Project kick-off: guide-positioning robot for orthopaedic surgery

Orthopaedic departments want to place bone screws along a planned path without holding the drill guide by eye. We'll build a six-axis arm on a wheeled cart. It holds a guide sleeve on the path while the surgeon drills by hand. The hospital's tracking camera and workstation are separate.

**Volume and money.** 60 a year. Parts under €25,000 per cart; all tooling together under €60,000. We are a small precision-machinery maker with four fitters, who work with hand tools.

**Arm**
- Tool face to ISO 9409-1-50-4-M6. Facing down, it must reach 800 mm from the arm's upright axis at any height from 700 to 1,150 mm.
- Payload 5 kg at that face, beside the guide tool.
- 100 N pressed down on the guide must not move it.
- Guide within 1 mm of the plan, with tracking.
- Every joint at least 120°/s under load.

**Guide tool**
- Takes 6 mm sleeves.
- Carries four 12 mm reflecting markers, at least 50 mm apart, at unequal distances.
- What touches the sterile field comes off for steam sterilising; the rest stays under a drape.

**Cart**
- Floor space at most 950 x 750 mm, wheels turned any way. Mass at most 140 kg, so that one nurse can move it.
- It must not tip with the arm stretched out and 100 N on the guide.
- Somebody will lean on the handle: 400 N.

**Safety and supply**
- IEC 60601-1, tool as an applied part of type BF.
- 230 V through an IEC C14 inlet, 350 W at most.
- If the mains fail, the guide stays held for 15 minutes.
- After an emergency stop the guide may sink 10 mm at most.
- Surfaces are wiped with disinfectant, and liquids get spilled on them.

---

**1. Which loads size the arm**

Five kilograms at the longest in-plane reach, 425 + 392.25 + √(94.65² + 82.3²) = 943 mm, ask 5 x 9.81 x 0.943 = 46 N·m of the shoulder. With the arm's and tool's own weight I estimate 114.5 N·m. The guide sits 189 mm in front of the tool face, so 100 N there bends the wrists hard. These two cases set the joints. The 1 mm accuracy sets the stiffness and the play.

**2. Link lengths from the table heights**

With the tool face down at 800 mm radius, the two links must span 698 mm level. Links of 425 and 392.25 mm leave √(817² − 698²) = 425 mm up or down. The face then works from about 460 to 1,310 mm above the floor. Two links of 350 mm would leave only about 55 mm each way. The arm's foot stands at 880 mm, which puts the shoulder at 969 mm, near the patient.

**3. Two joint sizes, three of each**

One size throughout would save drawings. But a large motor and reducer weigh 1.3 kg more than a small set. Three of them at the wrist would add about 4 kg x 9.81 x 0.85 m = 33 N·m at the shoulder. So axes 1 to 3 are large and axes 4 to 6 small.

Strain wave reducers give 101 to 1 without backlash and have a hollow middle.

| | Large | Small |
|---|---|---|
| Motor | 1.4 N·m | 0.25 N·m |
| At the joint, 77% efficient | 108 N·m | 19 N·m, of which the reducer bears 11 |
| Short peak | 150 N·m | 28 N·m |
| Output bearing, tilting | 258 N·m | 74 N·m |

The base bearing sees about 70 N·m of own weight plus 100 N x 1.11 m = 111 N·m from the guide, 181 in all, and 225.5 with 5 kg on. That leaves 32 of its 258 for heavier wrists, to be checked once they are chosen. At 120°/s a motor turns at 2,020 rpm.

Housing pilots are bored to H6 and lie within 0.02 mm of each other, because they centre the wave generator in its gear. A wave spring takes up the bearings' play.

**4. Parking brakes that fit in 12 mm**

A spring pushes a 5 mm pin between the claws of a thin wheel on the motor shaft. A friction disc would need a larger coil and more length in every joint. The price is free travel: about 0.23° at a large joint with eight claws, 0.28° at a small one with six. Stretched out, shoulder, elbow and first wrist add up to 4.5 + 2.8 + 1.4 = 8.7 mm at the guide. If the pins land on claws, whole pitches pass: 8.7 + 5.4 + 3.1 = 17 mm. Four claws would let the shoulder alone drop 13 mm. The motors stop the arm; the pins park it. A slip ring under each wheel limits the blow.

**5. No cable outside the arm**

Outside cables would snag the drape. Power and data run from board to board through tubes of 14 and 8 mm bore on the joint axes, and twist there over ±360°. The limits are the controller's; there are no hard stops.

**6. Seams that a straight driver reaches**

Each output flange enters the next link with a spigot. Twelve M4 (large) or eight M3 (small) countersunk screws point inward round it. A thin ring and a rubber band, or a collar at the upper tube, cover them against disinfectant.

The upper tube is 86 x 3 mm aluminium. At 150 N·m it sees 150,000 / 15,700 = 10 MPa between its ends, so stiffness governs. The forearm is 75 x 3 mm.

**7. A stiff post and a heavy floor**

The arm stands on a welded steel column, 100 x 100 x 8 mm. Pressing 100 N at 1.11 m tilts its top so that the guide moves 0.09 mm. A 60 x 60 x 4 mm tube would give about 0.8 mm, most of the accuracy allowance. The chassis is a 25 mm steel plate, which keeps the centre of mass low.

Locked castors would still give in their swivels and tyres. Four powered feet therefore take the load in use. An interlock feeds them only while the arm's contactors are open.

The handle's 28 mm stem sits in a 40 mm square beam. A 400 N lean gives 400 x 243 / 2,155 = 45 MPa at its first screw in the beam.

**8. A tool that returns to its calibration**

A stainless base stays under the drape. The sterile adapter sits on its spigot and dowel, metal to metal, and one M6 knob draws it down. At 4 N·m the knob clamps with 4 / (0.2 x 0.006) = 3,300 N; 100 N on the guide pries with less than half of that. Guide rod and marker post each have a cross pin in a V, so both come back at the same angle. An acetal spacer and phenolic bushes insulate the tool from the arm.

**9. Power that outlasts the mains**

A medical isolating transformer and supply make 48 V, so the arm never sees mains. A 48 V 3 Ah battery gives 144 Wh / 350 W = 25 minutes, and 20 once it has aged to 80% of its capacity. The stop button makes the controller brake and set the pins; the contactors drop 1 s later.

**10. Processes that €60,000 of tooling allows**

Die-casting and injection tools for the housings and large covers would break that limit. So the shapes suit cheap patterns and moulds.

*Making*
- Housings, elbow, handle: A356, cast, then machined. Housings have open cores, and a blend between barrel and port.
- Flanges, shafts, cans, foot, cable tubes: turned.
- Star wheels, bridges, seam rings: laser-cut; wheel and bridge bores are finished afterwards.
- Body shell: rotomoulded PA6, 4 mm, openings routed.
- Side panels and base cover: vacuum-formed ABS, with draft and round edges.
- Joint caps, seat collar, lids, stop well: printed PA12, no tooling.
- Rack and inlet plate: galvanised sheet, one bend each.
- Bought: reducers, frameless motors, bearings, encoders, solenoids, seals, castors, floor supports, supplies, controller, battery, transformer, markers, enabling pedal.

*Assembly*
1. Weld the frame; fit supports, castors and equipment.
2. Lower base cover and shell over the column; fit the handle, mounting plate and foot.
3. Build each joint aside. Press on the brake wheel before the reducer goes in, with an anvil under the shaft, so that no bearing takes the force.
4. Plug in each board while it is held over the joint, then tuck the leads beside the motor.
5. Join the arm on the bench from the base joint outward, threading the wires.
6. Lower the arm onto its foot and screw that seam; close the lids, plug in its lead through the right hatch, and fit the panels.
7. Fit the tool and measure its guide axis against the markers.

*Service:* each cap opens onto its board. With its lead unplugged and the seat lids off, four M8 screws free the whole arm.

**11. Check against the brief**

| Target | Verdict |
|---|---|
| 800 mm reach, 700 to 1,150 mm high | Met in front and at the sides: 460 to 1,310 mm. Behind, the cart's handle blocks the lowest places; whether they are needed must still be asked |
| 5 kg beside the tool | To be tested: at 800 mm, face down, I estimate 104 N·m at the shoulder, just under its lasting 108, and 7 at the first wrist. At full stretch 114.5 exceeds the lasting 108: missed until a stronger shoulder bears it lastingly |
| 100 N on the guide | Missed in the worst pose: 100 N x 0.298 m = 29.8 N·m at the first wrist against a peak of 28. Lastingly it holds less than 37 N there, since it also carries the tool. At full stretch the shoulder also lacks torque, 181 against 150. The second wrist fails too: flange and tool, about 1.2 kg x 9.81 x 0.12 m = 1.4, bring its 27.3 to 28.7, and 5 kg to 32.7. Both wrists need stronger motors and reducers, which hold at least 29.8 + 6.2 + 2.4 for wrist and tool = 38.4 N·m for as long as a hole is drilled, and the shoulder likewise for 114.5 + 111 = 225.5, plus the weight this adds |
| 1 mm with tracking | To be tested. 100 N bends the guide rod alone by 100 x 85³ / (3 x 200,000 x 256) = 0.4 mm, unseen by the markers: it must be thicker, and the reducers' give has to be worked out |
| 120°/s under load | To be tested; estimate 140°/s for the large joints |
| 6 mm sleeves; markers | Markers met: closest pair 51.7 mm, six different distances. Sleeves not shown: the 6 mm bore has no tolerance yet, and needs one that fits the sleeves |
| Sterile parts come off | Met by layout; sterilising to be tested |
| 950 x 750 mm | Met as drawn: about 855 x 670 mm over swivelled castors and their brake pedals. The larger chassis may add 95 x 80 mm at most |
| 140 kg | Estimate 118 kg, to be weighed. Stronger drives and the larger chassis may add 22 kg at most |
| No tipping | To be tested; estimate 190 N·m held against 164, on the feet only. Missed with 5 kg on, which adds 5 x 9.81 x 0.9 = 44: 208 against 190. The feet must stand further out, clear of the swivelling castors; how far has to be worked out with the heavier arm, and tested all round the cart, and the chassis grows with them |
| 400 N on the handle | Met at the middle of the bar: 45 MPa in the stem, whose 6061-T4 yields at 110 or more. To be tested at the bar's ends, where the load also twists the stem |
| IEC 60601-1, type BF | To be tested; 4.25 mm creepage and 2.7 mm air at the tool's screws |
| 230 V, C14, 350 W | Inlet met. Power missed when two large joints run at 108 N·m and 120°/s: 2 x 108 x 2.09 / 0.77 = 586 W. The controller must cap the joints' sum; then to be tested |
| 15 minutes without mains | 20 by calculation with an aged battery, to be tested |
| 10 mm sink after a stop | About 9 mm by calculation, but missed at 17 if the pins land on claws. Before the contactors drop, the controller must lift each joint whose pin lies on a claw until the pin drops in; then to be tested |
| Wiping and spills | To be tested; seams are covered and the stop button's well drains below the chassis |
| 60 a year, tooling and parts cost | Not costed; quotes must settle it before release. Castings, formed covers, prints and shared joints serve it |

Force is judged from motor current, without a torque sensor; if the arm squeezes too hard, each joint needs one. It may notice a trapped hand late, so the arm moves only while the surgeon holds an enabling pedal in its middle position. Let go or pressed right down, the pedal makes the controller stop the arm and hold it there with the motors. It comes in the box, on a 5 m cable, and plugs in above the network socket; the model shows only its socket. Two things are still to be tested on the first arm: how hard it squeezes, and that no single fault moves it with the pedal up or pressed right down. Only the controller reads the pedal, so its own fault could: a second device must watch pedal and motion, and open the contactors.

The model that follows has neither the stronger drives, the wider feet and chassis, the thicker rod nor the second device yet. With the stronger drives, the elbow's load, speed, power, battery time and sink must be worked out again. Every change named above, the quotes and those two tests hold up its release.

design.py (build123d, millimetres) builds the pieces and their assembly, and ends with product, the parts list, where each made piece names the folder of its shop programs. Its other words: bodies: what moves as one, the first standing still; joins: how the copies of a body hold; joints: a tree, each at 0 in the pose drawn; couples: gears, screws, belts and cables; cables: drawn only; order: each copy with the way it comes from, and how far; show: about six seconds of the product at work; yearly: how many are made in a year; spec: the ratings, loads, sizes and flows of such a product; drives: what moves each axis; tools: tool points with their payload; tolerances: datums, sizes and fits that matter, by piece. Part 1 of 4:

FILE: design.py
"""Arm cart of an orthopedic guide-positioning robot: a six-axis arm with a guide bush and a marker frame, on a wheeled cart.

Axis 1 is the z axis and the cart's nose points to +x. A joint is drawn about its own z axis: the output is at -z, the cap at +z,
the side port at +x, and the origin lies where the port's axis crosses."""
import math
from collections import defaultdict
from functools import cache

from build123d import *


# ---------------------------------------------------------------- the arm's axes
MOUNT_Z = 880  # floor to the arm's foot
SHOULDER_RISE = 89.2  # foot to axis 2
SHOULDER_OFFSET = 135.85  # axis 1 to the upper tube
UPPER_ARM = 425
FOREARM_OFFSET = 121.35  # upper tube to the forearm
FOREARM = 392.25
WRIST_STEP = 94.65  # forearm to axis 5, and axis 4 to axis 6
FLANGE_REACH = 82.3  # axis 5 to the tool's face
POSE = (16, 177.5, 45.5, 50.5, 99.5, 0)  # axes 1 to 6
RING_T, RING_SLIT = 1.5, 0.5  # the thin ring at each seam
RATIO = 101  # flexspline held, rigid ring out

# ---------------------------------------------------------------- screws: pitch, clearance hole, ISO 4762 head, key
PITCH = {2: 0.4, 3: 0.5, 4: 0.7, 5: 0.8, 6: 1, 8: 1.25, 12: 1.75}
CLEAR = {2: 2.4, 3: 3.4, 4: 4.5, 5: 5.5, 6: 6.6, 8: 9}
HEAD = {2: 3.8, 3: 5.5, 4: 7, 5: 8.5, 6: 10, 8: 13}
KEY = {2: 1.5, 3: 2.5, 4: 3, 5: 4, 6: 5, 8: 6}
SLIP = 0.04  # a spigot is this much under its bore
REGISTER = 0.01  # the same, for the pilots that centre a wave generator in its gear
BOND = 0.05  # play of a glued seat
PRESS = 0.04  # a pressed shank is this much over its hole
PIN_PRESS = 0.02  # a pressed dowel of the tool is this much over its hole
JOURNAL = 0.01  # a bearing's journal is ground this much over its bore: k5
STRETCH = 0.02  # a rubber band is made this share under its seat
LEAD_IN = 0.5
EDGE_BREAK = 0.3  # of turned edges that a hand or the drape meets
WASHER_T = 1.6

# ---------------------------------------------------------------- what both joint sizes share
SEAM_GAP = 0.5  # between a housing and the link that it turns
SEAM_SINK = 0.2  # a countersunk head lies this far under the neck
CAST_STOCK = 1.5
LIP_T = 2  # under the front bearing
SPRING_GAP, SPRING_FREE, SPRING_T = 1.2, 2.5, 0.3  # the wave spring preloads the bearings
CHAIN_PLACE = 0.05  # housing, shaft and can each hold their length to this, and leave the spring 1.05 to 1.6
FLOAT = 0.02  # the front bearing's retaining compound sets once the gear has centred the shaft
OUTPUT_WEB, TUBE_SEAT, TUBE_PRESS = 10, 8, 0.03  # the cable tube is pressed to the floor of its seat in the output flange
SHAFT_SEAL_T, SHAFT_SEAL_SEAT = 3, 3.2
STAR_UP, STAR_T = 3, 3  # heights named _UP count from the top of the motor can
CLAW_W, CLAW_H, CLAW_TIP_R, CLAW_ROOT_R = 4, 2.5, 0.2, 0.8
SLIP_RING_T, CLIP_PLAY = 0.5, 0.1
ENCODER_T, ENCODER_HUB_WALL, ENCODER_HUB_H, READER_GAP = 3, 3, 3.4, 0.5
READER_SIZE, READER_SCREW_Y = (6, 18, 4), 6.5
POST_H, BRIDGE_T, STANDOFF_H, BOARD_T = 12, 5, 8, 1.6
BRIDGE_UP = POST_H + BRIDGE_T
BOARD_UP = BRIDGE_UP + STANDOFF_H
TUBE_UP = BRIDGE_UP + 1 + ENCODER_T + ENCODER_HUB_H
SOLENOID_SIZE, SOLENOID_EAR_Y, SOLENOID_EAR_X, SOLENOID_EAR_T = (15, 14, 10), 9.5, 2.5, 5  # wound to order
PIN_D, PIN_STROKE, PIN_CLEAR, PIN_EDGE = 5, 2, 0.5, 0.1
CAP_GAP, FOAM_W, FOAM_H, FOAM_ROOM = 1.2, 2, 4, 2.7  # between a cap and the rim; the foam strip in it is squeezed by a third
CAP_SCREW_L, CAP_SCREW_GRIP, CAP_POST_DEPTH = 20, 13, 10
LUG_ANGLES, LUG_W, LUG_T, LUG_DROP, LUG_PLAY = (30, 150, 270), 8, 2, 3, 0.4
TIE_W, TIE_T, TIE_HOLE, TIE_HEAD = 2.5, 1, 3, (4.7, 5, 3.6)
WINDOW_R = 2  # corners of the window that passes the motor's plug
MOTOR_LOOP_W, BRAKE_LOOP, READER_LOOP, LOOP_CLEAR = 19, (12, 23), (9.5, 21.5), 5  # the leads' slack hangs beside the motor can: its legs, measured round the can, and its height over the flange


class LARGE:
    """Axes 1 to 3."""
    name = "Large"
    barrel_d, port_d, blend_r, end_z = 118, 116, 5, -60
    seam_z = end_z - SEAM_GAP
    port_x = SHOULDER_OFFSET + seam_z
    rim_centre, rim_r = (-48, 170), 152  # the cap's rim sweeps up toward the port
    cap_top, cap_tilt, cap_taper, cap_edge_r, cap_wall, bead_h = 64, 10, 0.04, 7, 2.5, 4
    cap_angles, cap_screw_r, cap_m, cap_boss_d = (45, 135, 225, 315), 49.5, 4, 10.6
    label, label_window = (32, 24), None  # width and height
    neck_d, neck_l, band_d = 113, 10.5, 117
    # the inside of the joint
    spigot_d, spigot_play, spigot_l, spigot_bore, port_core_d = 98, 0.08, 13, 87, 94
    seam_m, seam_count, seam_screw_l = 4, 12, 16
    cavity_d, web_z, seat_z, lip_d = 110, -9.5, -26, 48
    gear_size, gear_d, gear_l, gear_pilot_d, gear_pilot_l, gear_ring_t, gear_tilt = 25, 110, 40, 85, 3, 23, 258
    gear_m, gear_count, gear_pcd, gear_turn, gear_screw_l = 4, 12, 102, 0, 30
    output_z, output_d, output_pcd, output_recess, output_screw_l = -60, 86, 77, 6, 16
    flex_d, wave_hub_d, wave_hub_t, wave_pcd = 63, 46, 23, 32
    seal_d, seal_seat_d, seal_t, shoulder_t, shaft_seal_d = 104, 112, 4, 2, 23
    front_bearing, rear_bearing, tube_bearing = (40, 52, 7), (25, 37, 7), (17, 26, 5)
    front_z, nose_z, rear_z, shaft_bore = -19.5, -23, 13.5, 20
    clip_groove_d, clip_t, clip_w, clip_lug, clip_lug_w, clip_gap, clip_hole = 23.9, 1.2, 3, 4.4, 4, 4.2, 2  # DIN 471, 25 x 1.2
    stator_d, stator_bore, stack_l, stack_z, winding_h, winding_rim, rotor_bore = 85, 63, 13, -6, 5.5, 2.2, 51
    can_d, can_top, can_flange_d, can_flange_t, cap_post_h, cap_post_stud = 90, 23, 108, 4, 45, 10
    tube_bore, star_r, claws, encoder_d, post_r, arm_w, brake_angle = 14, 24, 8, 41, 36, 9, 180
    board_d, board_hole, notch_x, notch_w, board_turn = 92, 22, 36, 14, 180
    lead_at, lead_d, window, window_at, brake_lead_x, reader_plug = (0, 36), 1.8, (13, 12), 34, 9, (31, 13)
    bus_d, riser_x, tie_r, plug_r, plug_up = 4.5, 50.5, 15.5, 21, 3
    rated, peak, slip = 108, 150, 2.5  # N m: the reducer's largest average torque, the controller's limit, and at the motor what the brake holds


class SMALL:
    """Axes 4 to 6."""
    name = "Small"
    barrel_d, port_d, blend_r, end_z = 76, 74, 4, -43
    seam_z = end_z - SEAM_GAP
    port_x = WRIST_STEP + seam_z
    rim_centre, rim_r = (-32, 104), 95
    cap_top, cap_tilt, cap_taper, cap_edge_r, cap_wall, bead_h = 52, 5, 0.06, 6, 2, 3
    cap_angles, cap_screw_r, cap_m, cap_boss_d = (60, 180, 300), 31, 3, 9
    label, label_window = (30, 30), (15, 13)
    neck_d, neck_l, band_d = 72, 8.5, 75
    # the inside of the joint
    spigot_d, spigot_play, spigot_l, spigot_bore, port_core_d = 60, SLIP, 10, 52, 56
    seam_m, seam_count, seam_screw_l = 3, 8, 10
    cavity_d, web_z, seat_z, lip_d = 69, -6, -18, 29.6
    gear_size, gear_d, gear_l, gear_pilot_d, gear_pilot_l, gear_ring_t, gear_tilt = 14, 70, 28.5, 50, 2, 17, 74
    gear_m, gear_count, gear_pcd, gear_turn, gear_screw_l = 3, 8, 64, 22.5, 22
    output_z, output_d, output_pcd, output_recess, output_screw_l = -41.5, 52, 44, 3, 16
    flex_d, wave_hub_d, wave_hub_t, wave_pcd = 36, 28, 16.5, 19.5
    seal_d, seal_seat_d, seal_t, shoulder_t, shaft_seal_d = 64, 72, 3, 1.5, 14
    front_bearing, rear_bearing, tube_bearing = (25, 32, 4), (17, 26, 5), (10, 19, 5)
    front_z, nose_z, rear_z, shaft_bore = -12.5, -15.5, 9.5, 12
    clip_groove_d, clip_t, clip_w, clip_lug, clip_lug_w, clip_gap, clip_hole = 16.2, 1, 2.3, 3.8, 3.4, 3.3, 1.7  # DIN 471, 17 x 1
    stator_d, stator_bore, stack_l, stack_z, winding_h, winding_rim, rotor_bore = 50, 35, 8, -3.5, 4, 1.6, 26
    can_d, can_top, can_flange_d, can_flange_t, cap_post_h, cap_post_stud = 55, 17, 68, 3, 35, 8
    tube_bore, star_r, claws, encoder_d, post_r, arm_w, brake_angle = 8, 16, 6, 28, 20.5, 7, 240
    board_d, board_hole, notch_x, notch_w, board_turn = 64, 15, 22.5, 12, 255
    lead_at, lead_d, window, window_at, brake_lead_x, reader_plug = (-6, 21), 1.2, (9, 11.5), 19.2, 8, (17.5, 15)
    bus_d, riser_x, tie_r, plug_r, plug_up = 3.2, 31.2, 11, 15, 2.6
    rated, peak, slip = 11, 28, 0.45


# ---------------------------------------------------------------- foot, tubes and elbow
FOOT_D, FOOT_T, FOOT_PCD, FOOT_HOLE, FOOT_SINK, FOOT_PIN_D, FOOT_BORE = 149, 12, 132, 8.5, 5, 8, 80
FOOT_SLOT_L = 10  # the second pin stands in a slot
FOOT_THREAD_L, FOOT_PIN_DEPTH = 20, 10  # in the mounting plate
FOOT_H = SHOULDER_RISE + LARGE.seam_z
UPPER_TUBE_D, FOREARM_TUBE_D, TUBE_WALL = 86, 75, 3
TUBE_END_D, TUBE_END_T, TUBE_STOP_T, TUBE_END_BORE = 106, 3, 2, 49
UPPER_SEAT_D, FOREARM_SEAT_D, TUBE_PLAY = 85.5, 69.6, 0.1  # the tubes' ends are turned, and bonded
TUBE_PIN_D, TUBE_PIN_L, TUBE_PIN_SINK, TUBE_PIN_HOLE = 4, 6, 0.1, 4.1  # two solid pins, bonded in blind holes, clock and secure each end of the forearm
FOREARM_SPIGOT_BORE = 57
UPPER_TUBE_X = LARGE.port_x - LARGE.spigot_l + TUBE_STOP_T
UPPER_TUBE_TURNED = LARGE.spigot_l - TUBE_STOP_T + TUBE_END_T + 1
COLLAR_D, COLLAR_RISE = 117, 6.5
ELBOW_X, TUBE_LAP = 72, 25
ELBOW_Z = FOREARM_OFFSET + LARGE.seam_z - LARGE.neck_l
ELBOW_ROWS = ((116, 94), (113, 98), (106, 96), (95.5, 86.5), (85, 76), (78, 66), (75, FOREARM_SPIGOT_BORE))  # outside and inside, at even angles round the bend
FOREARM_SPIGOT_D = FOREARM_SEAT_D - TUBE_PLAY
FOREARM_TUBE_L = FOREARM - SMALL.port_x - TUBE_END_T - ELBOW_X

# ---------------------------------------------------------------- tool flange (ISO 9409-1-50-4-M6) and tool, along z from the flange's face; x is up
FLANGE_L = FLANGE_REACH + SMALL.seam_z
FLANGE_BODY_D, FLANGE_D, FLANGE_STEP, FLANGE_PCD, FLANGE_RECESS_D, FLANGE_PIN_D = 75, 63, 6.5, 50, 31.5, 6
FLANGE_RECESS_L, FLANGE_THREAD_L, FLANGE_PIN_DEPTH, FLANGE_WALL, FLANGE_POCKET_D = 6, 10, 7, 15, 52
SOCKET_Z, SOCKET_SEAT, SOCKET_FLAT_W = -21, 36, 16
FLANGE_LINE_Z, FLANGE_LINE_W, FLANGE_LINE_D, FLANGE_LINE_BREAK = -10.5, 1, 74, 0.2  # a fine groove behind the step
CONVERTER_SIZE, CONVERTER_X = (14, 24, 10), -15.5
SPACER_D, SPACER_T, SPACER_BORE, SPACER_SPIGOT_L = 67, 8, 16, 4
TOOL_BASE_D, TOOL_BASE_T, ADAPTER_D, ADAPTER_END = 71, 12, 66, 48
ADAPTER_Z = SPACER_T + TOOL_BASE_T
ADAPTER_LIP_D, ADAPTER_LIP_T, DRAPE_GROOVE_D, DRAPE_GROOVE_W = 69, 1.5, 63, 3
DRAPE_GROOVE = (ADAPTER_Z + ADAPTER_LIP_T, ADAPTER_Z + ADAPTER_LIP_T + DRAPE_GROOVE_W)
TOOL_SPIGOT_D, TOOL_BASE_GRIP, ADAPTER_RECESS_L, ADAPTER_SLOT_L, ADAPTER_SLOT_DEPTH = 25, 3, 10, 8, 7
SPACER_PIN_L, SPACER_PIN_DEPTH, SPACER_PIN_HOLE, TOOL_PIN_L, TOOL_PIN_DEPTH = 10, 3.5, 5.9, 14, 8  # a dowel on each side of the spacer; neither goes through it
INSULATOR_D, INSULATOR_BORE, INSULATOR_L, INSULATOR_FLANGE_D, INSULATOR_FLANGE_T = 9, 6.3, 9, 13, 3  # round each screw of the tool's base
INSULATOR_HOLE, INSULATOR_ROOM_D, TOOL_SCREW_L = 9.1, 16, 22
TOOL_PLAY = 0.02  # of what is put in by hand: adapter, rod and post
KNOB_X, KNOB_D, KNOB_T, KNOB_NECK_D, KNOB_NECK_L = -20, 20, 5, 11, 11.5
KNOB_M, KNOB_L, KNOB_THREAD_L, KNOB_SINK, KNOB_SEAT_D, KNOB_KEY_DEPTH = 6, 30, 14, 8, 11.1, 4
KNOB_SEAL_D, KNOB_SEAL_CORD, KNOB_GROOVE_D, KNOB_GROOVE = 8.5, 1.5, 8.6, (2, 4)
HOLDER_D, HOLDER_END, HOLDER_SCREW_Z, HOLDER_SCREW_M, HOLDER_SCREW_L = 16, 104, 80, 5, 8
HOLDER_FOOT_D, HOLDER_FOOT_T, HOLDER_MOUTH_D, HOLDER_MOUTH_L = 22, 2.5, 19, 4
HOLDER_SHANK_D, HOLDER_SHANK_L, HOLDER_BORE, HOLDER_FLOOR = 12, 17, 8, 55
LOCK_PIN_D, HOLDER_PIN_L, SOCKET_PIN_L = 3, 24, 16  # spring pins clock the holder and the post's socket in the adapter
NOTCH_DEPTH, CLOCK_PIN_HOLE, ROD_PIN_L, POST_PIN_L = 2.2, 3, 12, 8  # rod and post each have a cross pin that lies in a V
CLOCK_PIN_D = CLOCK_PIN_HOLE + PIN_PRESS  # an oversize dowel: 0.01 to 0.02 tight in a hole ground to H6
CLOCK_PIN_Z = CLOCK_PIN_D / math.sqrt(2) - NOTCH_DEPTH  # from the face that the V is cut in
SPOT_DEPTH, SPOT_OFFSET, CONE_TIP_D = 2, 0.3, 1  # the thumb screw's cone bears on one flank of a spot, and draws the rod's pin into its V
ROD_D, ROD_BEND_Z, ROD_BEND_R, ROD_ANGLE, ROD_REACH = 8.5, 147, 20, 32, 50
BUSH_D, BUSH_BORE, BUSH_TOP, BUSH_BOTTOM, BUSH_NOSE_D, BUSH_NOSE_L, BUSH_SEAT, BUSH_SCREW_UP, BUSH_MOUTH = 14, 6, 17, -19, 9, 21, 4.5, 11, 1
POST_D, POST_Z, POST_SEAT, POST_BEND_R, POST_ARM, POST_FLAT = 6.5, 35, 32, 10, 20, 1.25
POST_BORE, POST_DEPTH, POST_SHANK_D, POST_SHANK_L, POST_SOCKET_H = 6, 4, 10, 10.5, 14  # the post's socket, from its seat on the adapter
NUT_D, NUT_UP, NUT_L, NUT_M, NUT_PITCH, NUT_THREAD_L = 16, 4, 15, 12, 1, 9
FRAME_X, FRAME_Z, FRAME_TILT, FRAME_ROLL, FRAME_T, FRAME_BAR, FRAME_EYE_D = 78, 44, 9, 9, 3, 5, 14
MARKERS = ((0, 0), (52, 42), (112, 0), (34, -39))  # no two distances are alike
MARKER_D, MARKER_T = 12, 3

# ---------------------------------------------------------------- the cart's covers: corners of outlines as x, z (or y), radius
CHASSIS_Z, CHASSIS_T = 207, 25
FLOOR_Z = CHASSIS_Z + CHASSIS_T
SIDE_Y, RIDGE_Y, RIDGE_BLEND, SHELL_WALL = 162, 120, 10, 4
SHELL_SEAM_Z, SHELL_SEAM_W = 615, 2
BODY_SIDE = ((-348, FLOOR_Z, 12), (18, FLOOR_Z, 12), (26, 591, 15), (32, 613, 15), (31, 798, 60), (-200, 850, 900), (-411, 879, 48), (-411, 624, 60), (-365, 592, 40))
BODY_RIDGE = ((-366, FLOOR_Z, 12), (42, FLOOR_Z, 12), (48, 556, 15), (76, 578, 20), (60, 816, 45), (-200, 868, 900), (-428, 896, 50), (-428, 615, 60), (-380, 580, 40))
BODY_MIDDLE = ((-376, FLOOR_Z, 12), (74, FLOOR_Z, 12), (86, 538, 15), (114, 560, 20), (105, 807, 24), (-200, 868, 900), (-434, 896, 50), (-434, 612, 60), (-390, 575, 40))
DECK_SLOPE = 11.3
DECK = Pos(60, 0, 816) * Rot(0, DECK_SLOPE, 0)  # the plane of the deck's front part
TRAY = Plane((-150, 0, 857), x_dir=(0, 1, 0), z_dir=(1, 0, 0.06))
TRAY_SECTION, TRAY_EDGE_R = ((-88, 0, 14), (88, 0, 14), (128, 90, 14), (-128, 90, 14)), 8
FLOOR_OPENING_Y, HATCH_INSET = 130, 48
SHELL_SCREWS = [(x, y) for x in (-260, -80) for y in (-146, 146)]
SEAT_D, SEAT_TOP_D, SEAT_BOTTOM, SEAT_WALL = 172, 163, 795, 2.5
SEAT_TOP = MOUNT_Z + FOOT_H - LARGE.neck_l - 0.2
SEAT_FLANGE_D, SEAT_FLANGE_T, SEAT_BLEND_R, SEAT_RECESS, SEAT_RECESS_Z = 187, 1.2, 7, (1, 24, 8), 884
SEAT_PLAY, SEAT_SEAL_D, SEAT_SEAL_CORD, SEAT_GROOVE_D, SEAT_GROOVE_W, SEAT_SEAL_Z = 0.4, 145, 3, 145.6, 4, MOUNT_Z - 12
LID_TURN, LID_GAP, LID_SCREW_R, LID_SCREW_ANGLES, LID_THREAD_L = 15, 0.3, 67, (5, 175), 6
ROCKER_Z, ROCKER_HOLE, ROCKER_BEZEL, ROCKER_GUARD_H, ROCKER_BALL, ROCKER_DEPTH = 690, 20, 26, 8, 16.6, 22  # in the rear wall, under the handle
STOP = DECK * Pos(-163, -80, 0)
STOP_TAB_GAPS, STOP_TAB_END = (8.8, 13.3), -34
WELL_D, WELL_RIM_D, WELL_DEPTH, WELL_WALL, STOP_HOLE = 58, 64, 21, 2, 16.2
STOP_GASKET_T, STOP_GASKET_ROOM = 1, 0.8
DRAIN_X, DRAIN_D, NIPPLE_D, NIPPLE_L = 23.5, 5.5, 8.6, 14  # at the well's lowest point
HOSE_D, HOSE_BORE, HOSE_BEND_R, HOSE_AT, HOSE_HOLE_D = 11, 8, 35, (-48, -118), 12  # it runs down inside the shell, and through the chassis
PANEL_EDGE = ((-346, 273, 62), (16, 273, 70), (24, 591, 15), (30, 613, 15), (29, 796, 60), (-200, 848, 900), (-409, 877, 48), (-409, 625, 60), (-363, 593, 40))
PANEL_GAP, PANEL_SKIRT, PANEL_H, PANEL_BEVEL, PANEL_EDGE_R, PANEL_WALL = 0.4, 6, 21, 35, 6, 2.7
PANEL_SCREWS = ((-344, 846), (7, 760), (-3, 405), (-331, 405))
STUD_D, STUD_H, STUD_SHANK_D, POCKET_D, POCKET_EDGE_R = 14, 8, 9, 13, 3.2
POCKET_FLOOR = 3  # the sheet doesn't thin here
POCKET_Y = SIDE_Y + STUD_H + POCKET_FLOOR
LIGHT_X, LIGHT_Z, LIGHT_SIZE = -174, 268.5, (156, 8, 18)
BASE_HALF = ((-400, 70, 80), (-566, 198, 42), (-506, 280, 42), (-330, 212, 200), (5, 212, 200), (166, 258, 42), (222, 172, 42), (94, 80, 80))
BASE_PLAN = (*((x, -y, r) for x, y, r in BASE_HALF), *BASE_HALF[::-1])
BASE_X, BASE_TOP, BASE_FLAT, BASE_FALL_R, BASE_EDGE_R, BASE_DRAFT, BASE_WALL = -170, 264, 130, 1600, 12, 6, 2.8
BASE_ARCH_Z, BASE_ARCH_R, BASE_BOTTOM, BASE_GAP = 211, 2200, 170, 3
COVER_POSTS, COVER_POST_D, COVER_THREAD_L = [(BASE_X + x, y) for x in (-100, 100) for y in (-180, 180)], 20, 17
HANDLE_X, HANDLE_Z, HANDLE_HALF, HANDLE_R, HANDLE_W, HANDLE_H = -555, 885, 230, 680, 32, 30
HANDLE_END_CROWN, HANDLE_END_R = 50, 5
NECK_W, NECK_L, PAD_SIZE, PAD_RISE = 56, 105, (54, 28, 2), 19
HANDLE_BOSS_D, HANDLE_BOSS_END_D, HANDLE_BOSS_L = 46, 38, 40
STEM_D, STEM_X, STEM_BEND_R, STEM_LAP, STEM_SCREW_GAP = 28, -490, 56, 150, 15
STEM_TOP, HANDLE_GRIP, STEM_HOLE_D = HANDLE_Z - 9, 18, STEM_D + 4

# ---------------------------------------------------------------- castors and floor supports
CASTORS = ((152, 214, 200), (152, -214, 180), (-497, 232, 180), (-497, -232, 180))  # x, y and the way the wheels trail
WHEEL_D, WHEEL_W, WHEEL_GAP, TYRE_T, CASTOR_H, CASTOR_TRAIL, CASTOR_POST_D, CASTOR_THREAD_L = 100, 22, 28, 9, 130, 36, 44, 28
SUPPORTS = [(x, side * y) for x, y in ((-372, 185), (36, 152)) for side in (-1, 1)]  # out in the legs, just clear of the swivelling castors
SUPPORT_D, SUPPORT_L, SUPPORT_FLANGE, SUPPORT_SCREW_X, SUPPORT_PAD_D, SUPPORT_RELEASE_Z = 56, 150, 10, 38, 70, -50
SUPPORT_RAISE, SUPPORT_DROP = 40, 10  # a ram draws up so far for travel, and reaches so far below the wheels to bear on an uneven floor

# ---------------------------------------------------------------- frame and equipment
CHASSIS_INSET, CHASSIS_BREAK, AIR_HOLE_D, SLEEVE_BORE = 13, 0.5, 30, 25
LEAD_HOLES = [(x, y) for x in (-325, -15) for y in (-98, 98)]  # leads of the floor supports come up here, and so does the cooling air
COLUMN_W, COLUMN_WALL, COLUMN_R = 100, 8, 12
COLUMN_HOLE_Z, COLUMN_HOLE_D, COLUMN_SLEEVE_BORE = 560, 50, 45  # the arm's lead and its plug are drawn out here
PLATE_D, PLATE_T, PLATE_SINK, HEAD_W, HEAD_T, HEAD_SCREW_GAP, CABLE_HOLE_D = 150, 30, 10, 116, 20, 60, 40
HEAD_Z = MOUNT_Z - PLATE_T - HEAD_T
ARM_SOCKET_M, ARM_SOCKET_PITCH, ARM_SOCKET_L, ARM_NUT_T, ARM_PLUG_L = 18, 1, 16, 4, 43
ARM_SOCKET_AT, ARM_LOOP_Y, ARM_LOOP_Z = (-82, 490), -95, 400  # in the rack, behind the right panel; the lead hangs in a loop before it
BEAM_W, BEAM_WALL, BEAM_END, BEAM_Z = 40, 5, -326, 770
STEM_SCREWS_X, RACK_SCREWS_X = (-312, -252, -192), (-160, -90)
STEM_Y = BEAM_W / 2 - BEAM_WALL - STEM_D / 2  # the screws draw the stem against the beam's wall
RACK_T, RACK_BOTTOM, RACK_FLANGE, RACK_FLANGE_TOP, RACK_SCREWS_Z = 4, 360, 40, 735, (400, 695)
EAR_T, EAR_L = 2.5, 12
EQUIPMENT = {  # length, width, height; x, z on the rack; its side
    "Robot controller": ((220, 150, 55), (-195, 645), -1),
    "Safety relay unit": ((150, 90, 55), (-195, 490), -1),
    "Inrush limiter": ((150, 60, 30), (-195, 392), -1),
    "Motor supply": ((225, 124, 41), (-195, 645), 1),
    "Logic supply": ((159, 97, 30), (-195, 480), 1),
    "Support driver": ((120, 60, 30), (-195, 392), 1),
}
BATTERY_SIZE, BATTERY_AT = (66, 130, 95), (-270, -10)
TRANSFORMER_D, TRANSFORMER_H, TRANSFORMER_AT = 160, 72, (-140, 0)
INLET_PLATE_X, INLET_PLATE_W, INLET_PLATE_TOP, INLET_PLATE_FOOT, INLET_PLATE_T = -358, 150, 460, 32, 4
INLET_AT, INLET_CUT, INLET_SCREW_Y = (30, 312), (27.5, 47.5), 20  # IEC 60320 C14
NETWORK_AT, NETWORK_D, EARTH_AT, BOND_AT = (-35, 312), 24, (64, 345), (-290, 70)
PEDAL_AT, PEDAL_SOCKET_M, PEDAL_SOCKET_L = (-46, 352), 12, 12  # the enabling pedal plugs in here
FAN_Z, FAN_W, FAN_T, FAN_FLANGE, FAN_SCREW_GAP = 402, 80, 25, 4, 71.5
PORTS, PORT_DEPTH = ((INLET_AT, 64), (NETWORK_AT, 40), (PEDAL_AT, 28), ((0, FAN_Z), 76)), 30  # in the shell, before the inlet plate
INLET_PLATE_SCREWS = [(INLET_PLATE_X + 20, y) for y in (-55, 55)]

UP = (Align.CENTER, Align.CENTER, Align.MIN)
DOWN = (Align.CENTER, Align.CENTER, Align.MAX)
FLIP = Rot(180, 0, 0)
ALONG_X = Rot(0, 90, 0)


# ================================================================ sketches and features that many pieces use
def half_section(*corners):
    """The half section of a round piece, from corners (diameter, z) or (diameter, z, chamfer)."""
    points, spots = [], [Vector(c[0] / 2, 0, c[1]) for c in corners]
    for k, (corner, spot) in enumerate(zip(corners, spots)):
        neighbours = (spots[k - 1], spots[(k + 1) % len(spots)])
        points += [spot + (n - spot).normalized() * corner[2] for n in neighbours] if len(corner) > 2 else [spot]
    return Face(Wire.make_polygon(points))


def outline(corners, inset=0.0):
    """A polygon with round corners (u, v, radius), anticlockwise. Its edges are set in by inset: one size, or one for each edge."""
    count, spots = len(corners), [Vector(c[0], c[1]) for c in corners]
    insets = inset if isinstance(inset, list) else [inset] * count
    ways = [(spots[(k + 1) % count] - spots[k]).normalized() for k in range(count)]
    arcs = []
    for k in range(count):
        before, after = ways[k - 1], ways[k]
        turn = math.atan2(before.cross(after).Z, before.dot(after))
        corner = spots[k] + (after * insets[k - 1] - before * insets[k]) / math.sin(turn)
        radius = max(corners[k][2] - math.copysign(1, turn) * (insets[k - 1] + insets[k]) / 2, 2)
        leg = radius * math.tan(abs(turn) / 2)
        arcs.append((corner - before * leg, corner + (after - before).normalized() * radius * (1 / math.cos(turn / 2) - 1), corner + after * leg))
    return Face(Wire([edge for k in range(count) for edge in (Edge.make_three_point_arc(*arcs[k]), Edge.make_line(arcs[k][2], arcs[(k + 1) % count][0]))]))


def around(radius, angles, z=0.0):
    """Places on a circle, with x pointing outward."""
    return [Rot(0, 0, angle) * Pos(radius, 0, z) for angle in angles]


def evenly(count, first=0.0):
    return [first + 360 * k / count for k in range(count)]


def radially(radius, angles, z):
    """Places on a round face, with z pointing outward."""
    return [place * ALONG_X for place in around(radius, angles, z)]


def drill(places, diameter, depth):
    with Locations(*places):
        Cylinder(diameter / 2, depth, align=DOWN, mode=Mode.SUBTRACT)


def tap_blind(places, m, depth):
    drill(places, m, depth)
    drill(places, m - PITCH[m], depth + 2 * PITCH[m])


def ring(outside, inside, low, high):
    with BuildPart() as part:
        revolve(half_section((inside, low), (outside, low), (outside, high), (inside, high)), Axis.Z)
    return part.part


# ================================================================ hole patterns, for both pieces of each pair
def seam_spots(j, diameter):
    """The screws of a seam, about a port whose face is z = 0 and whose neck lies below it."""
    return radially(diameter / 2, evenly(j.seam_count, 180 / j.seam_count), -j.neck_l / 2)


def seam_thread_l(j):
    return thread_depth(j, j.seam_screw_l + SEAM_SINK - (j.neck_d - j.spigot_d) / 2)


def countersink_d(j):
    """For ISO 10642."""
    return 2.24 * j.seam_m + 2 * SEAM_SINK


def port_face(j):
    return Pos(j.port_x, 0, 0) * ALONG_X


def gear_spots(j, z):
    return around(j.gear_pcd / 2, evenly(j.gear_count, j.gear_turn), z)


def output_spots(j, z):
    return around(j.output_pcd / 2, evenly(j.gear_count), z)


def wave_spots(j, z):
    return around(j.wave_pcd / 2, evenly(4), z)


def floor_z(j):
    """Of the motor's room: level with the top of the front bearing."""
    return j.front_z + j.front_bearing[2]


def thread_depth(j, reach):
    """Of a blind thread for a screw that reaches so far into it."""
    return reach + 2 * PITCH[j.seam_m]


def output_top(j):
    """Of the output flange, and the floor of its seal's seat in the housing."""
    return j.output_z + j.output_recess


def loop_r(j):
    """Midway between the motor can and the housing's wall."""
    return (j.can_d + j.cavity_d) / 4


def loop_angle(j, arc):
    return math.degrees(arc / loop_r(j))


def motor_loop_angles(j):
    """Of the window that the motor's leads come out of, and of their socket."""
    socket = math.degrees(math.atan2(j.lead_at[1], j.lead_at[0]))
    return socket + loop_angle(j, MOTOR_LOOP_W), socket


def window_place(j, z):
    return Rot(0, 0, motor_loop_angles(j)[0]) * Pos(j.window_at, 0, z)


def tie_place(j, z):
    return Rot(0, 0, j.board_turn) * Pos(j.tie_r, 0, z)


def tie_spots(j, z):
    return [tie_place(j, z) * Pos(0, side * (j.bus_d + TIE_HOLE) / 2, 0) for side in (-1, 1)]


def set_screw_spot(j):
    return radially(j.tube_bearing[0] / 2 + ENCODER_HUB_WALL, (180,), 1 + ENCODER_T + ENCODER_HUB_H / 2)[0]


def tube_pin_spots(diameter, z):
    return radially(diameter / 2, (90, 270), z)


def post_spots(j, z):
    return around(j.post_r, j.cap_angles, z)


def cap_spots(j, z):
    return around(j.cap_screw_r, j.cap_angles, z)


def reader_place(j, z):
    return Pos(j.encoder_d / 2 + READER_GAP + READER_SIZE[0] / 2, 0, z)


def reader_spots(place):
    return [place * Pos(0, y, 0) for y in (-READER_SCREW_Y, READER_SCREW_Y)]


def solenoid_place(j):
    return Rot(0, 0, j.brake_angle) * Pos(j.star_r + 2, 0, j.can_top)


def solenoid_spots(place):
    return [place * Pos(SOLENOID_EAR_X, y, 0) for y in (-SOLENOID_EAR_Y, SOLENOID_EAR_Y)]


def foot_spots(z):
    return around(FOOT_PCD / 2, evenly(4), z)


def foot_pin_spots(z):
    return around(FOOT_PCD / 2, (30, 210), z)


def lid_spots(z, halves=(0, 180)):
    return around(LID_SCREW_R, [LID_TURN + half + angle for half in halves for angle in LID_SCREW_ANGLES], z)


def flange_spots(z):
    return around(FLANGE_PCD / 2, evenly(4, 45), z)


def flange_pin_spots(z):
    return around(FLANGE_PCD / 2, (0,), z)


def head_spots(z):
    return [Pos(x * HEAD_SCREW_GAP / 2, y * HEAD_SCREW_GAP / 2, z) for x in (-1, 1) for y in (-1, 1)]


def ear_spots(size, z=0.0):
    return [Pos(x * (size[0] + EAR_L) / 2, y * (size[1] / 2 - 10), z) for x in (-1, 1) for y in (-1, 1)]


def support_spots(z):
    return [Pos(x + side * SUPPORT_SCREW_X, y, z) for x, y in SUPPORTS for side in (-1, 1)]


def flat_spots(points, z):
    return [Pos(x, y, z) for x, y in points]


def on_side(side, x, z, y):
    """A place at y from the middle plane on that side (-1 right, 1 left), with z pointing outward and x forward."""
    return Pos(x, side * y, z) * Rot(-90 * side, 0, 0)


def rack_place(name):
    _, (x, z), side = EQUIPMENT[name]
    return on_side(side, x, z, -BEAM_W / 2 if side > 0 else BEAM_W / 2 + RACK_T)


def on_inlet_plate(y, z, behind=0.0):
    """A place on the inlet plate's outer face, with z pointing out of the cart and y up."""
    return Location(Plane((INLET_PLATE_X + behind, y, z), x_dir=(0, -1, 0), z_dir=(-1, 0, 0)))


def fan_spots(place):
    return [place * Pos(x * FAN_SCREW_GAP / 2, y * FAN_SCREW_GAP / 2, 0) for x in (-1, 1) for y in (-1, 1)]


def inlet_spots(place):
    return [place * Pos(x, 0, 0) for x in (-INLET_SCREW_Y, INLET_SCREW_Y)]


def stem_spots(z):
    return [Pos(STEM_X + side * STEM_SCREW_GAP / 2, 0, z) for side in (-1, 1)]


# ================================================================ a joint's made pieces
def tee(j, below=0.0, beyond=0.0):
    """The skin of a housing: a barrel and a side port, blended into each other."""
    with BuildPart() as part:
        Cylinder(j.barrel_d / 2, 1.6 * j.barrel_d, rotation=(0, 0, 180))
        with Locations(ALONG_X):
            Cylinder(j.port_d / 2, j.port_x + beyond, align=UP)
        fillet(part.edges().filter_by(GeomType.BSPLINE), j.blend_r)
        split(bisect_by=Plane.XY.offset(j.end_z - below))
    return part.part


def above_rim(j, lift=0.0):
    """All that lies more than lift above the housing's rim."""
    with BuildPart() as part:
        with Locations(Pos(j.rim_centre[0], 0, j.rim_centre[1]) * Rot(90, 0, 0)):
            Cylinder(j.rim_r - lift, 1.5 * j.barrel_d)
    return part.part


def port_room(j, beyond=0.0):
    """The cored room in the port. It opens into the barrel above the web; the gear's chamber stays shut."""
    with BuildPart() as part:
        with Locations(Pos(j.front_bearing[1] / 2, 0, 0) * ALONG_X):
            Cylinder(j.port_core_d / 2, j.port_x + beyond - j.front_bearing[1] / 2, align=UP)
        drill([Pos(0, 0, j.web_z + CAST_STOCK)], j.barrel_d + 1, j.barrel_d)
    return part.part


def cut_neck(j, face):
    """Turns the neck for band and ring, bores the port, and sinks the screws of the seam."""
    add(face * ring(j.barrel_d + 4, j.neck_d, -j.neck_l, 1), mode=Mode.SUBTRACT)
    add(face * port_bore(j), mode=Mode.SUBTRACT)
    spots = [face * spot for spot in seam_spots(j, j.neck_d)]
    drill(spots, CLEAR[j.seam_m], (j.neck_d - j.spigot_d) / 2 + 1)
    with Locations(*[spot * Pos(0, 0, 1.3) for spot in spots]):
        Cone(0, countersink_d(j) / 2 + 1.3, countersink_d(j) / 2 + 1.3, align=DOWN, mode=Mode.SUBTRACT)


def port_bore(j):
    with BuildPart() as part:
        revolve(half_section((0, 0), (0, -j.spigot_l - 1), (j.spigot_d, -j.spigot_l - 1), (j.spigot_d, -LEAD_IN), (j.spigot_d + 2 * LEAD_IN, 0)), Axis.Z)
    return part.part


def housing_bores(j):
    """From the output up: the seal's seat, gear chamber, the gear's pilot, lip, bearing seat, the pilot for the motor can, and the motor's room."""
    mouth, seat = j.gear_d + 0.4, j.front_bearing[1] + FLOAT
    return ((0, j.end_z), (j.seal_seat_d + 2 * LEAD_IN, j.end_z), (j.seal_seat_d, j.end_z + LEAD_IN), (j.seal_seat_d, output_top(j)), (mouth, output_top(j)),
            (mouth, j.seat_z), (j.gear_pilot_d, j.seat_z, LEAD_IN), (j.gear_pilot_d, j.front_z - LIP_T),
            (j.lip_d, j.front_z - LIP_T), (j.lip_d, j.front_z), (seat, j.front_z), (seat, floor_z(j), LEAD_IN), (j.can_d, floor_z(j)), (j.can_d, j.web_z, 0.3),
            (j.cavity_d, j.web_z), (j.cavity_d, j.barrel_d), (0, j.barrel_d))


def housing(j):
    with BuildPart() as part:
        add(tee(j))
        add(above_rim(j), mode=Mode.SUBTRACT)
        revolve(half_section(*housing_bores(j)), Axis.Z, mode=Mode.SUBTRACT)
        add(port_room(j), mode=Mode.SUBTRACT)
        cut_neck(j, port_face(j))
        tap_blind([spot * FLIP for spot in gear_spots(j, j.seat_z)], j.gear_m, thread_depth(j, j.gear_screw_l - j.gear_ring_t))
        tap_blind(cap_spots(j, j.web_z), j.cap_m, thread_depth(j, j.cap_post_stud - j.can_flange_t))
    return part.part


def make_large_housing():
    return housing(LARGE)


def make_small_housing():
    return housing(SMALL)


def cap_dome(j, inset=0.0):
    """A cap's skin, or the room in it: a slight cone under a flat top that leans away from the port."""
    low, high = j.rim_centre[1] - j.rim_r, j.barrel_d
    with BuildPart() as part:
        with Locations((0, 0, low)):
            Cone(j.barrel_d / 2 - inset, j.barrel_d / 2 - inset - j.cap_taper * high, high, align=UP)
        split(bisect_by=Plane(Pos(0, 0, j.cap_top - inset) * Rot(0, -j.cap_tilt, 0)), keep=Keep.BOTTOM)
        fillet(part.faces().sort_by(Axis.Z)[-1].edges(), j.cap_edge_r - inset)
    return part.part


def cap_bead(j):
    """The bead round a cap's rim."""
    with BuildPart() as part:
        add(ring(j.barrel_d + 2, j.cavity_d - 2 * j.cap_wall, 0, j.barrel_d))
        add(above_rim(j, CAP_GAP), mode=Mode.INTERSECT)
        add(above_rim(j, CAP_GAP + j.bead_h), mode=Mode.SUBTRACT)
    return part.part


def cap_rebate(j):
    """The room for the seal, inside the bead."""
    with BuildPart() as part:
        Cylinder(j.barrel_d / 2 - 0.3, j.barrel_d, align=UP)
        add(above_rim(j, FOAM_ROOM), mode=Mode.SUBTRACT)
    return part.part


def cap_label(j):
    """The raised field on the skirt, opposite the port; the wrists' has a window."""
    low = j.rim_centre[1] - j.rim_r + j.bead_h
    with BuildPart() as part:
        add(cap_dome(j, -0.9))
        with Locations((-j.barrel_d / 2, 0, low)):
            Box(j.barrel_d / 4, *j.label, align=UP, mode=Mode.INTERSECT)
        if j.label_window:
            with Locations((-j.barrel_d / 2, 0, low + j.label[1] / 2)):
                Box(j.barrel_d / 4, *j.label_window, mode=Mode.SUBTRACT)
    return part.part


def cap_post_top(j):
    return j.web_z + j.can_flange_t + j.cap_post_h


def cap_bosses(j):
    """They stand on the posts that hold the motor can to the housing."""
    with BuildPart() as part:
        with Locations(*cap_spots(j, cap_post_top(j))):
            Cylinder(j.cap_boss_d / 2, j.cap_top, align=UP)
        add(cap_dome(j, j.cap_wall / 2), mode=Mode.INTERSECT)
    return part.part


def cap_lug(j, angle):
    """It hangs from the bead into the housing's bore, and takes a knock from the side."""
    with BuildPart() as part:
        add(ring(j.barrel_d - 1, j.cavity_d - 2 * LUG_T, 0, j.barrel_d))
        add(above_rim(j, FOAM_ROOM), mode=Mode.INTERSECT)
        add(ring(j.cavity_d - LUG_PLAY, j.cavity_d - 2 * LUG_T, 0, j.barrel_d))
        with Locations(*around(j.cavity_d / 2, (angle,))):
            Box(2 * LUG_W, LUG_W, j.barrel_d, align=UP, mode=Mode.INTERSECT)
        add(above_rim(j, -LUG_DROP), mode=Mode.INTERSECT)
        add(above_rim(j, CAP_GAP + j.bead_h), mode=Mode.SUBTRACT)
    return part.part


def cap(j):
    seat = cap_post_top(j) + CAP_SCREW_GRIP
    with BuildPart() as part:
        add(cap_dome(j))
        add(above_rim(j, CAP_GAP + 1), mode=Mode.INTERSECT)
        add(cap_bead(j))
        add(cap_label(j))
        add(cap_dome(j, j.cap_wall), mode=Mode.SUBTRACT)
        add(cap_rebate(j), mode=Mode.SUBTRACT)
        add(cap_bosses(j))
        add([cap_lug(j, angle) for angle in LUG_ANGLES])
        drill(cap_spots(j, seat), CLEAR[j.cap_m], CAP_SCREW_GRIP)
        drill(cap_spots(j, seat + 30), HEAD[j.cap_m] + 0.8, 30)  # these pockets break out through the round edge
    return part.part


def make_large_cap():
    return cap(LARGE)


def make_small_cap():
    return cap(SMALL)


def output_flange(j):
    """Screwed to the reducer's output; its spigot enters the next link's port, and the output seal's lip runs on its hard-anodised journal.
    The seam's threads lie between the reducer's screws."""
    tip, top, under, floor, tube = j.seam_z - j.spigot_l, output_top(j), j.output_z - OUTPUT_WEB, j.output_z - TUBE_SEAT, j.tube_bearing[0]
    shoulder = j.seam_z + j.shoulder_t
    with BuildPart() as part:
        revolve(half_section((j.tube_bore, under, LEAD_IN), (j.spigot_bore, under), (j.spigot_bore, tip), (j.spigot_d - j.spigot_play, tip, LEAD_IN), (j.spigot_d - j.spigot_play, j.seam_z), (j.gear_d, j.seam_z),
                             (j.gear_d, shoulder), (j.seal_d, shoulder), (j.seal_d, top, LEAD_IN),
                             (j.output_d, top, LEAD_IN), (j.output_d, j.output_z), (tube, j.output_z, LEAD_IN), (tube, floor), (j.tube_bore, floor)), Axis.Z)
        drill(output_spots(j, j.output_z), CLEAR[j.gear_m], OUTPUT_WEB)
        tap_blind([Pos(0, 0, j.seam_z) * spot for spot in seam_spots(j, j.spigot_d)], j.seam_m, seam_thread_l(j))
    return part.part


def make_large_output_flange():
    return output_flange(LARGE)


def make_small_output_flange():
    return output_flange(SMALL)


def inner_ring_d(bearing):
    return round(bearing[0] + 0.317 * (bearing[1] - bearing[0]), 1)


def tail_d(j):
    """The rear bearing slides over it to its journal."""
    return j.rear_bearing[0] - SLIP


def clip_grooves(j):
    """From and to: one on each side of the star wheel."""
    under, over, width = j.can_top + STAR_UP, j.can_top + STAR_UP + STAR_T, j.clip_t + CLIP_PLAY
    return (under - width, under), (over, over + width)


def motor_shaft(j):
    """Hollow; from the nose: lip seal, wave generator and front bearing, rotor, rear bearing, star wheel between two circlips, and encoder."""
    nose, rear, seat, tail = j.front_bearing[0] + JOURNAL, j.rear_bearing[0] + JOURNAL, j.rotor_bore - BOND, tail_d(j)
    rotor_z, rotor_top, seal_floor, top = j.stack_z - 2, j.stack_z + j.stack_l + 2, j.nose_z + SHAFT_SEAL_SEAT, j.can_top + POST_H - 1
    front_shoulder, rear_shoulder = inner_ring_d(j.front_bearing) - 0.4, inner_ring_d(j.rear_bearing) - 0.4
    grooves = [corner for low, high in clip_grooves(j) for corner in ((tail, low), (j.clip_groove_d, low), (j.clip_groove_d, high), (tail, high))]
    with BuildPart() as part:
        revolve(half_section((j.shaft_bore, seal_floor), (j.shaft_seal_d, seal_floor), (j.shaft_seal_d, j.nose_z, 0.3), (nose, j.nose_z, LEAD_IN), (nose, floor_z(j)), (front_shoulder, floor_z(j)),
                             (front_shoulder, rotor_z - 2), (j.rotor_bore + 3, rotor_z - 2), (j.rotor_bore + 3, rotor_z), (seat, rotor_z), (seat, rotor_top, LEAD_IN), (rear_shoulder, rotor_top),
                             (rear_shoulder, j.rear_z), (rear, j.rear_z), (rear, j.can_top - 1), (tail, j.can_top - 1), *grooves, (tail, top, LEAD_IN), (j.shaft_bore, top)), Axis.Z)
        tap_blind([spot * FLIP for spot in wave_spots(j, j.nose_z)], j.gear_m, thread_depth(j, j.gear_screw_l - j.wave_hub_t))
    return part.part


def make_large_motor_shaft():
    return motor_shaft(LARGE)


def make_small_motor_shaft():
    return motor_shaft(SMALL)


def motor_can(j):
    """Holds the stator and the rear bearing, and carries brake and encoder bridge. A spigot centres it in the housing, and the motor's plug passes its window."""
    seat, coil_room, floor = j.rear_bearing[1] + REGISTER, j.stator_d - 2 * j.winding_rim + 1.8, j.rear_z + j.rear_bearing[2] + SPRING_GAP
    shoulder, flange_top, end_wall, lip = j.stack_z + j.stack_l, j.web_z + j.can_flange_t, j.can_top - j.rear_z, j.rear_bearing[1] - 4
    spigot, tip = j.can_d - REGISTER, floor_z(j) + 0.3
    with BuildPart() as part:
        revolve(half_section((j.stator_d + BOND, tip, LEAD_IN), (spigot, tip, 0.3), (spigot, j.web_z), (j.can_flange_d, j.web_z), (j.can_flange_d, flange_top), (j.can_d, flange_top), (j.can_d, j.can_top, LEAD_IN),
                             (lip, j.can_top), (lip, floor), (seat, floor), (seat, j.rear_z, LEAD_IN), (coil_room, j.rear_z), (coil_room, shoulder), (j.stator_d + BOND, shoulder)), Axis.Z)
        drill(cap_spots(j, flange_top), CLEAR[j.cap_m], j.can_flange_t)
        drill(post_spots(j, j.can_top), 3, end_wall)
        drill(solenoid_spots(solenoid_place(j)), 2, end_wall)
        with BuildSketch(window_place(j, j.can_top)):
            RectangleRounded(*j.window, WINDOW_R)
        extrude(amount=-end_wall, mode=Mode.SUBTRACT)
    return part.part


def make_large_motor_can():
    return motor_can(LARGE)

def make_small_motor_can():
    return motor_can(SMALL)


def star_wheel(j):
    """The brake's disc: the pin falls between its claws. Their flanks are undercut, so that they meet the pin square and can't cam it out."""
    hub_r, length = j.star_r - CLAW_H, CLAW_H + 1
    root = CLAW_W / 2 - length * math.tan(math.asin((PIN_D + CLAW_W) / 2 / j.star_r))
    with BuildPart() as part:
        with BuildSketch() as star:
            with PolarLocations(j.star_r, j.claws, 180 / j.claws):
                Polygon((0, -CLAW_W / 2), (0, CLAW_W / 2), (-length, root), (-length, -root), align=None)
            fillet([v for v in star.vertices() if math.hypot(v.X, v.Y) > j.star_r], CLAW_TIP_R)
            Circle(hub_r)
            fillet([v for v in star.vertices() if abs(math.hypot(v.X, v.Y) - hub_r) < 0.01 and abs(v.Y) > 0.01], CLAW_ROOT_R)
            Circle(j.rear_bearing[0] / 2 + SLIP_RING_T, mode=Mode.SUBTRACT)
        extrude(amount=STAR_T)
    return part.part


def make_large_star_wheel():
    return star_wheel(LARGE)


def make_small_star_wheel():
    return star_wheel(SMALL)


def bridge(j):
    """Carries the cable tube's bearing, both encoder heads and the board."""
    hub_r, reader = j.encoder_d / 2 + 2, reader_place(j, BRIDGE_T)
    with BuildPart() as part:
        with BuildSketch():
            Circle(hub_r)
            with Locations(*around(j.post_r / 2, j.cap_angles)):
                SlotCenterToCenter(j.post_r, j.arm_w)
            RectangleRounded(reader.position.X + READER_SIZE[0] / 2 + 0.5, READER_SIZE[1] + 1, 2, align=(Align.MIN, Align.CENTER))
            Circle((j.tube_bearing[1] + FLOAT) / 2, mode=Mode.SUBTRACT)
        extrude(amount=BRIDGE_T)
        drill(post_spots(j, BRIDGE_T), CLEAR[3], BRIDGE_T)
        drill(reader_spots(reader), CLEAR[2], BRIDGE_T)
    return part.part


def make_large_bridge():
    return bridge(LARGE)


def make_small_bridge():
    return bridge(SMALL)


def cable_tube(j):
    """Turns with the output: it shields the cable from the motor shaft, runs in that shaft's lip seal and drives the absolute encoder."""
    pressed, running, low, top = j.tube_bearing[0] + TUBE_PRESS, j.tube_bearing[0] - REGISTER, j.output_z - TUBE_SEAT, j.can_top + TUBE_UP
    with BuildPart() as part:
        revolve(half_section((j.tube_bore, low), (pressed, low, 0.3), (pressed, j.output_z), (running, j.output_z), (running, top, 0.4), (j.tube_bore, top, 0.3)), Axis.Z)
    return part.part


def make_large_cable_tube():
    return cable_tube(LARGE)


def make_small_cable_tube():
    return cable_tube(SMALL)


def board(j):
    """The bare drive board, with notches for the cap's bosses and the bus cable, and two holes for that cable's tie."""
    with BuildPart() as part:
        with BuildSketch():
            Circle(j.board_d / 2)
            with Locations(*around(j.cap_screw_r + 5, j.cap_angles)):
                SlotCenterToCenter(10, j.cap_boss_d + 1, mode=Mode.SUBTRACT)
            with Locations((j.notch_x, 0)):
                RectangleRounded(j.board_d, j.notch_w, 2, align=(Align.MIN, Align.CENTER), mode=Mode.SUBTRACT)
            Circle(j.board_hole / 2, mode=Mode.SUBTRACT)
        extrude(amount=BOARD_T)
        drill(post_spots(j, BOARD_T), 3.2, BOARD_T)
        drill(tie_spots(j, BOARD_T), TIE_HOLE, BOARD_T)
    return part.part


def make_large_drive_board():
    return board(LARGE)


def make_small_drive_board():
    return board(SMALL)


def seam_ring(j):
    """Slit, so that it springs over the closed seam."""
    with BuildPart() as part:
        add(ring(j.barrel_d, j.neck_d + 0.3, 0, RING_T))
        Box(j.barrel_d, RING_SLIT, RING_T, align=(Align.MIN, Align.CENTER, Align.MIN), mode=Mode.SUBTRACT)
    return part.part


def make_large_seam_ring():
    return seam_ring(LARGE)


def make_small_seam_ring():
    return seam_ring(SMALL)


def band_bore(seat):
    return round(seat * (1 - STRETCH), 1)


def seam_band(j):
    return ring(j.band_d, band_bore(j.neck_d), 0, j.neck_l - RING_T)


def make_large_seam_band():
    return seam_band(LARGE)


def make_small_seam_band():
    return seam_band(SMALL)


# ================================================================ a joint's bought pieces
def flexspline(j):
    """The reducer's standing part: the crossed roller bearing's outer ring, the flexspline and its pilot."""
    low, cup = j.seat_z - j.gear_ring_t, j.flex_d - 1.4
    with BuildPart() as part:
        revolve(half_section((j.output_d + 0.8, low), (j.gear_d, low, LEAD_IN), (j.gear_d, j.seat_z, LEAD_IN), (j.gear_pilot_d - REGISTER, j.seat_z), (j.gear_pilot_d - REGISTER, j.seat_z + j.gear_pilot_l, LEAD_IN),
                             (j.wave_hub_d + 3, j.seat_z + j.gear_pilot_l), (j.wave_hub_d + 3, j.seat_z - 1), (cup, j.seat_z - 1), (cup, j.output_z + 3), (j.flex_d, j.output_z + 3),
                             (j.flex_d, j.seat_z - 2), (j.output_d + 0.8, j.seat_z - 2)), Axis.Z)
        drill(gear_spots(j, j.seat_z), CLEAR[j.gear_m], j.gear_ring_t)
    return part.part


def rigid_ring(j):
    """The reducer's output: the circular spline on the bearing's inner ring."""
    with BuildPart() as part:
        revolve(half_section((j.flex_d + 0.6, j.output_z), (j.output_d - SLIP, j.output_z, LEAD_IN), (j.output_d - SLIP, j.seat_z - 2.3), (j.flex_d + 0.6, j.seat_z - 2.3)), Axis.Z)
        drill([spot * FLIP for spot in output_spots(j, j.output_z)], j.gear_m, OUTPUT_WEB)
    return part.part


def wave_generator(j):
    low, seat, top = j.output_z + 3, j.nose_z - j.wave_hub_t, j.output_z + j.gear_l
    cup, pilot = j.wave_pcd + HEAD[j.gear_m] + 1.5, j.front_bearing[0] + JOURNAL + REGISTER
    with BuildPart() as part:
        revolve(half_section((cup, low), (j.flex_d - 2, low, LEAD_IN), (j.flex_d - 2, seat + 2, LEAD_IN), (j.wave_hub_d, seat + 2), (j.wave_hub_d, top), (pilot, top, 0.3),
                             (pilot, j.nose_z), (j.shaft_bore, j.nose_z), (j.shaft_bore, seat), (cup, seat)), Axis.Z)
        drill(wave_spots(j, j.nose_z), CLEAR[j.gear_m], j.wave_hub_t)
    return part.part


def lip_seal(journal, seat, width):
    """Drawn solid, with its lip a little into the journal"""
    outside = seat + 0.1
    with BuildPart() as part:
        revolve(half_section((journal + 1, 0), (outside, 0, 0.2), (outside, width, 0.2), (journal + 1, width), (journal - 0.4, 1)), Axis.Z)
    return part.part


def shaft_seal(j):
    """Keeps the gear's grease out of the gap between motor shaft and cable tube."""
    return lip_seal(j.tube_bearing[0], j.shaft_seal_d, SHAFT_SEAL_T)


def output_seal(j):
    """Stands in the housing's mouth, and keeps the gear's grease in."""
    return lip_seal(j.seal_d, j.seal_seat_d, j.seal_t)


def stator(j):
    with BuildPart() as part:
        add(ring(j.stator_d, j.stator_bore, 0, j.stack_l))
        with Locations(*around(j.stator_bore / 2, evenly(18))):
            Box(2.4, 1.2, j.stack_l, align=UP, mode=Mode.SUBTRACT)  # slot mouths
    return part.part


def windings(j):
    outer, inner, edge = j.stator_d - 2 * j.winding_rim, j.stator_bore + 2.6, 0.3 * j.winding_h
    with BuildPart() as part:
        for face, end in ((0, -j.winding_h), (j.stack_l, j.stack_l + j.winding_h)):
            revolve(half_section((inner, face), (outer, face), (outer, end, edge), (inner, end, edge)), Axis.Z)
    return part.part


def rotor(j):
    outer = j.stator_bore - 1.2
    with BuildPart() as part:
        add(ring(outer, j.rotor_bore, -2, j.stack_l + 2))
        with Locations(*around(outer / 2, evenly(20), -2)):
            Box(4, 0.5, j.stack_l + 4, align=UP, mode=Mode.SUBTRACT)  # between the magnets
    return part.part


def inner_ring(bearing):
    return ring(inner_ring_d(bearing), bearing[0], 0, bearing[2])


def outer_ring(bearing):
    inside = inner_ring_d(bearing) + 0.5
    with BuildPart() as part:
        revolve(half_section((inside, 0), (bearing[1], 0, 0.3), (bearing[1], bearing[2], 0.3), (inside, bearing[2])), Axis.Z)
    return part.part


def wave_spring(j):
    """Drawn flat, and a little into the bearing that it preloads"""
    return ring(j.rear_bearing[1] - 0.4, j.rear_bearing[1] - 5, -0.1, SPRING_GAP)


def slip_ring(j):
    """A waved band, drawn plain and a little into shaft and star wheel"""
    return ring(j.rear_bearing[0] + 2 * SLIP_RING_T + 0.06, tail_d(j) - 0.06, 0, STAR_T)
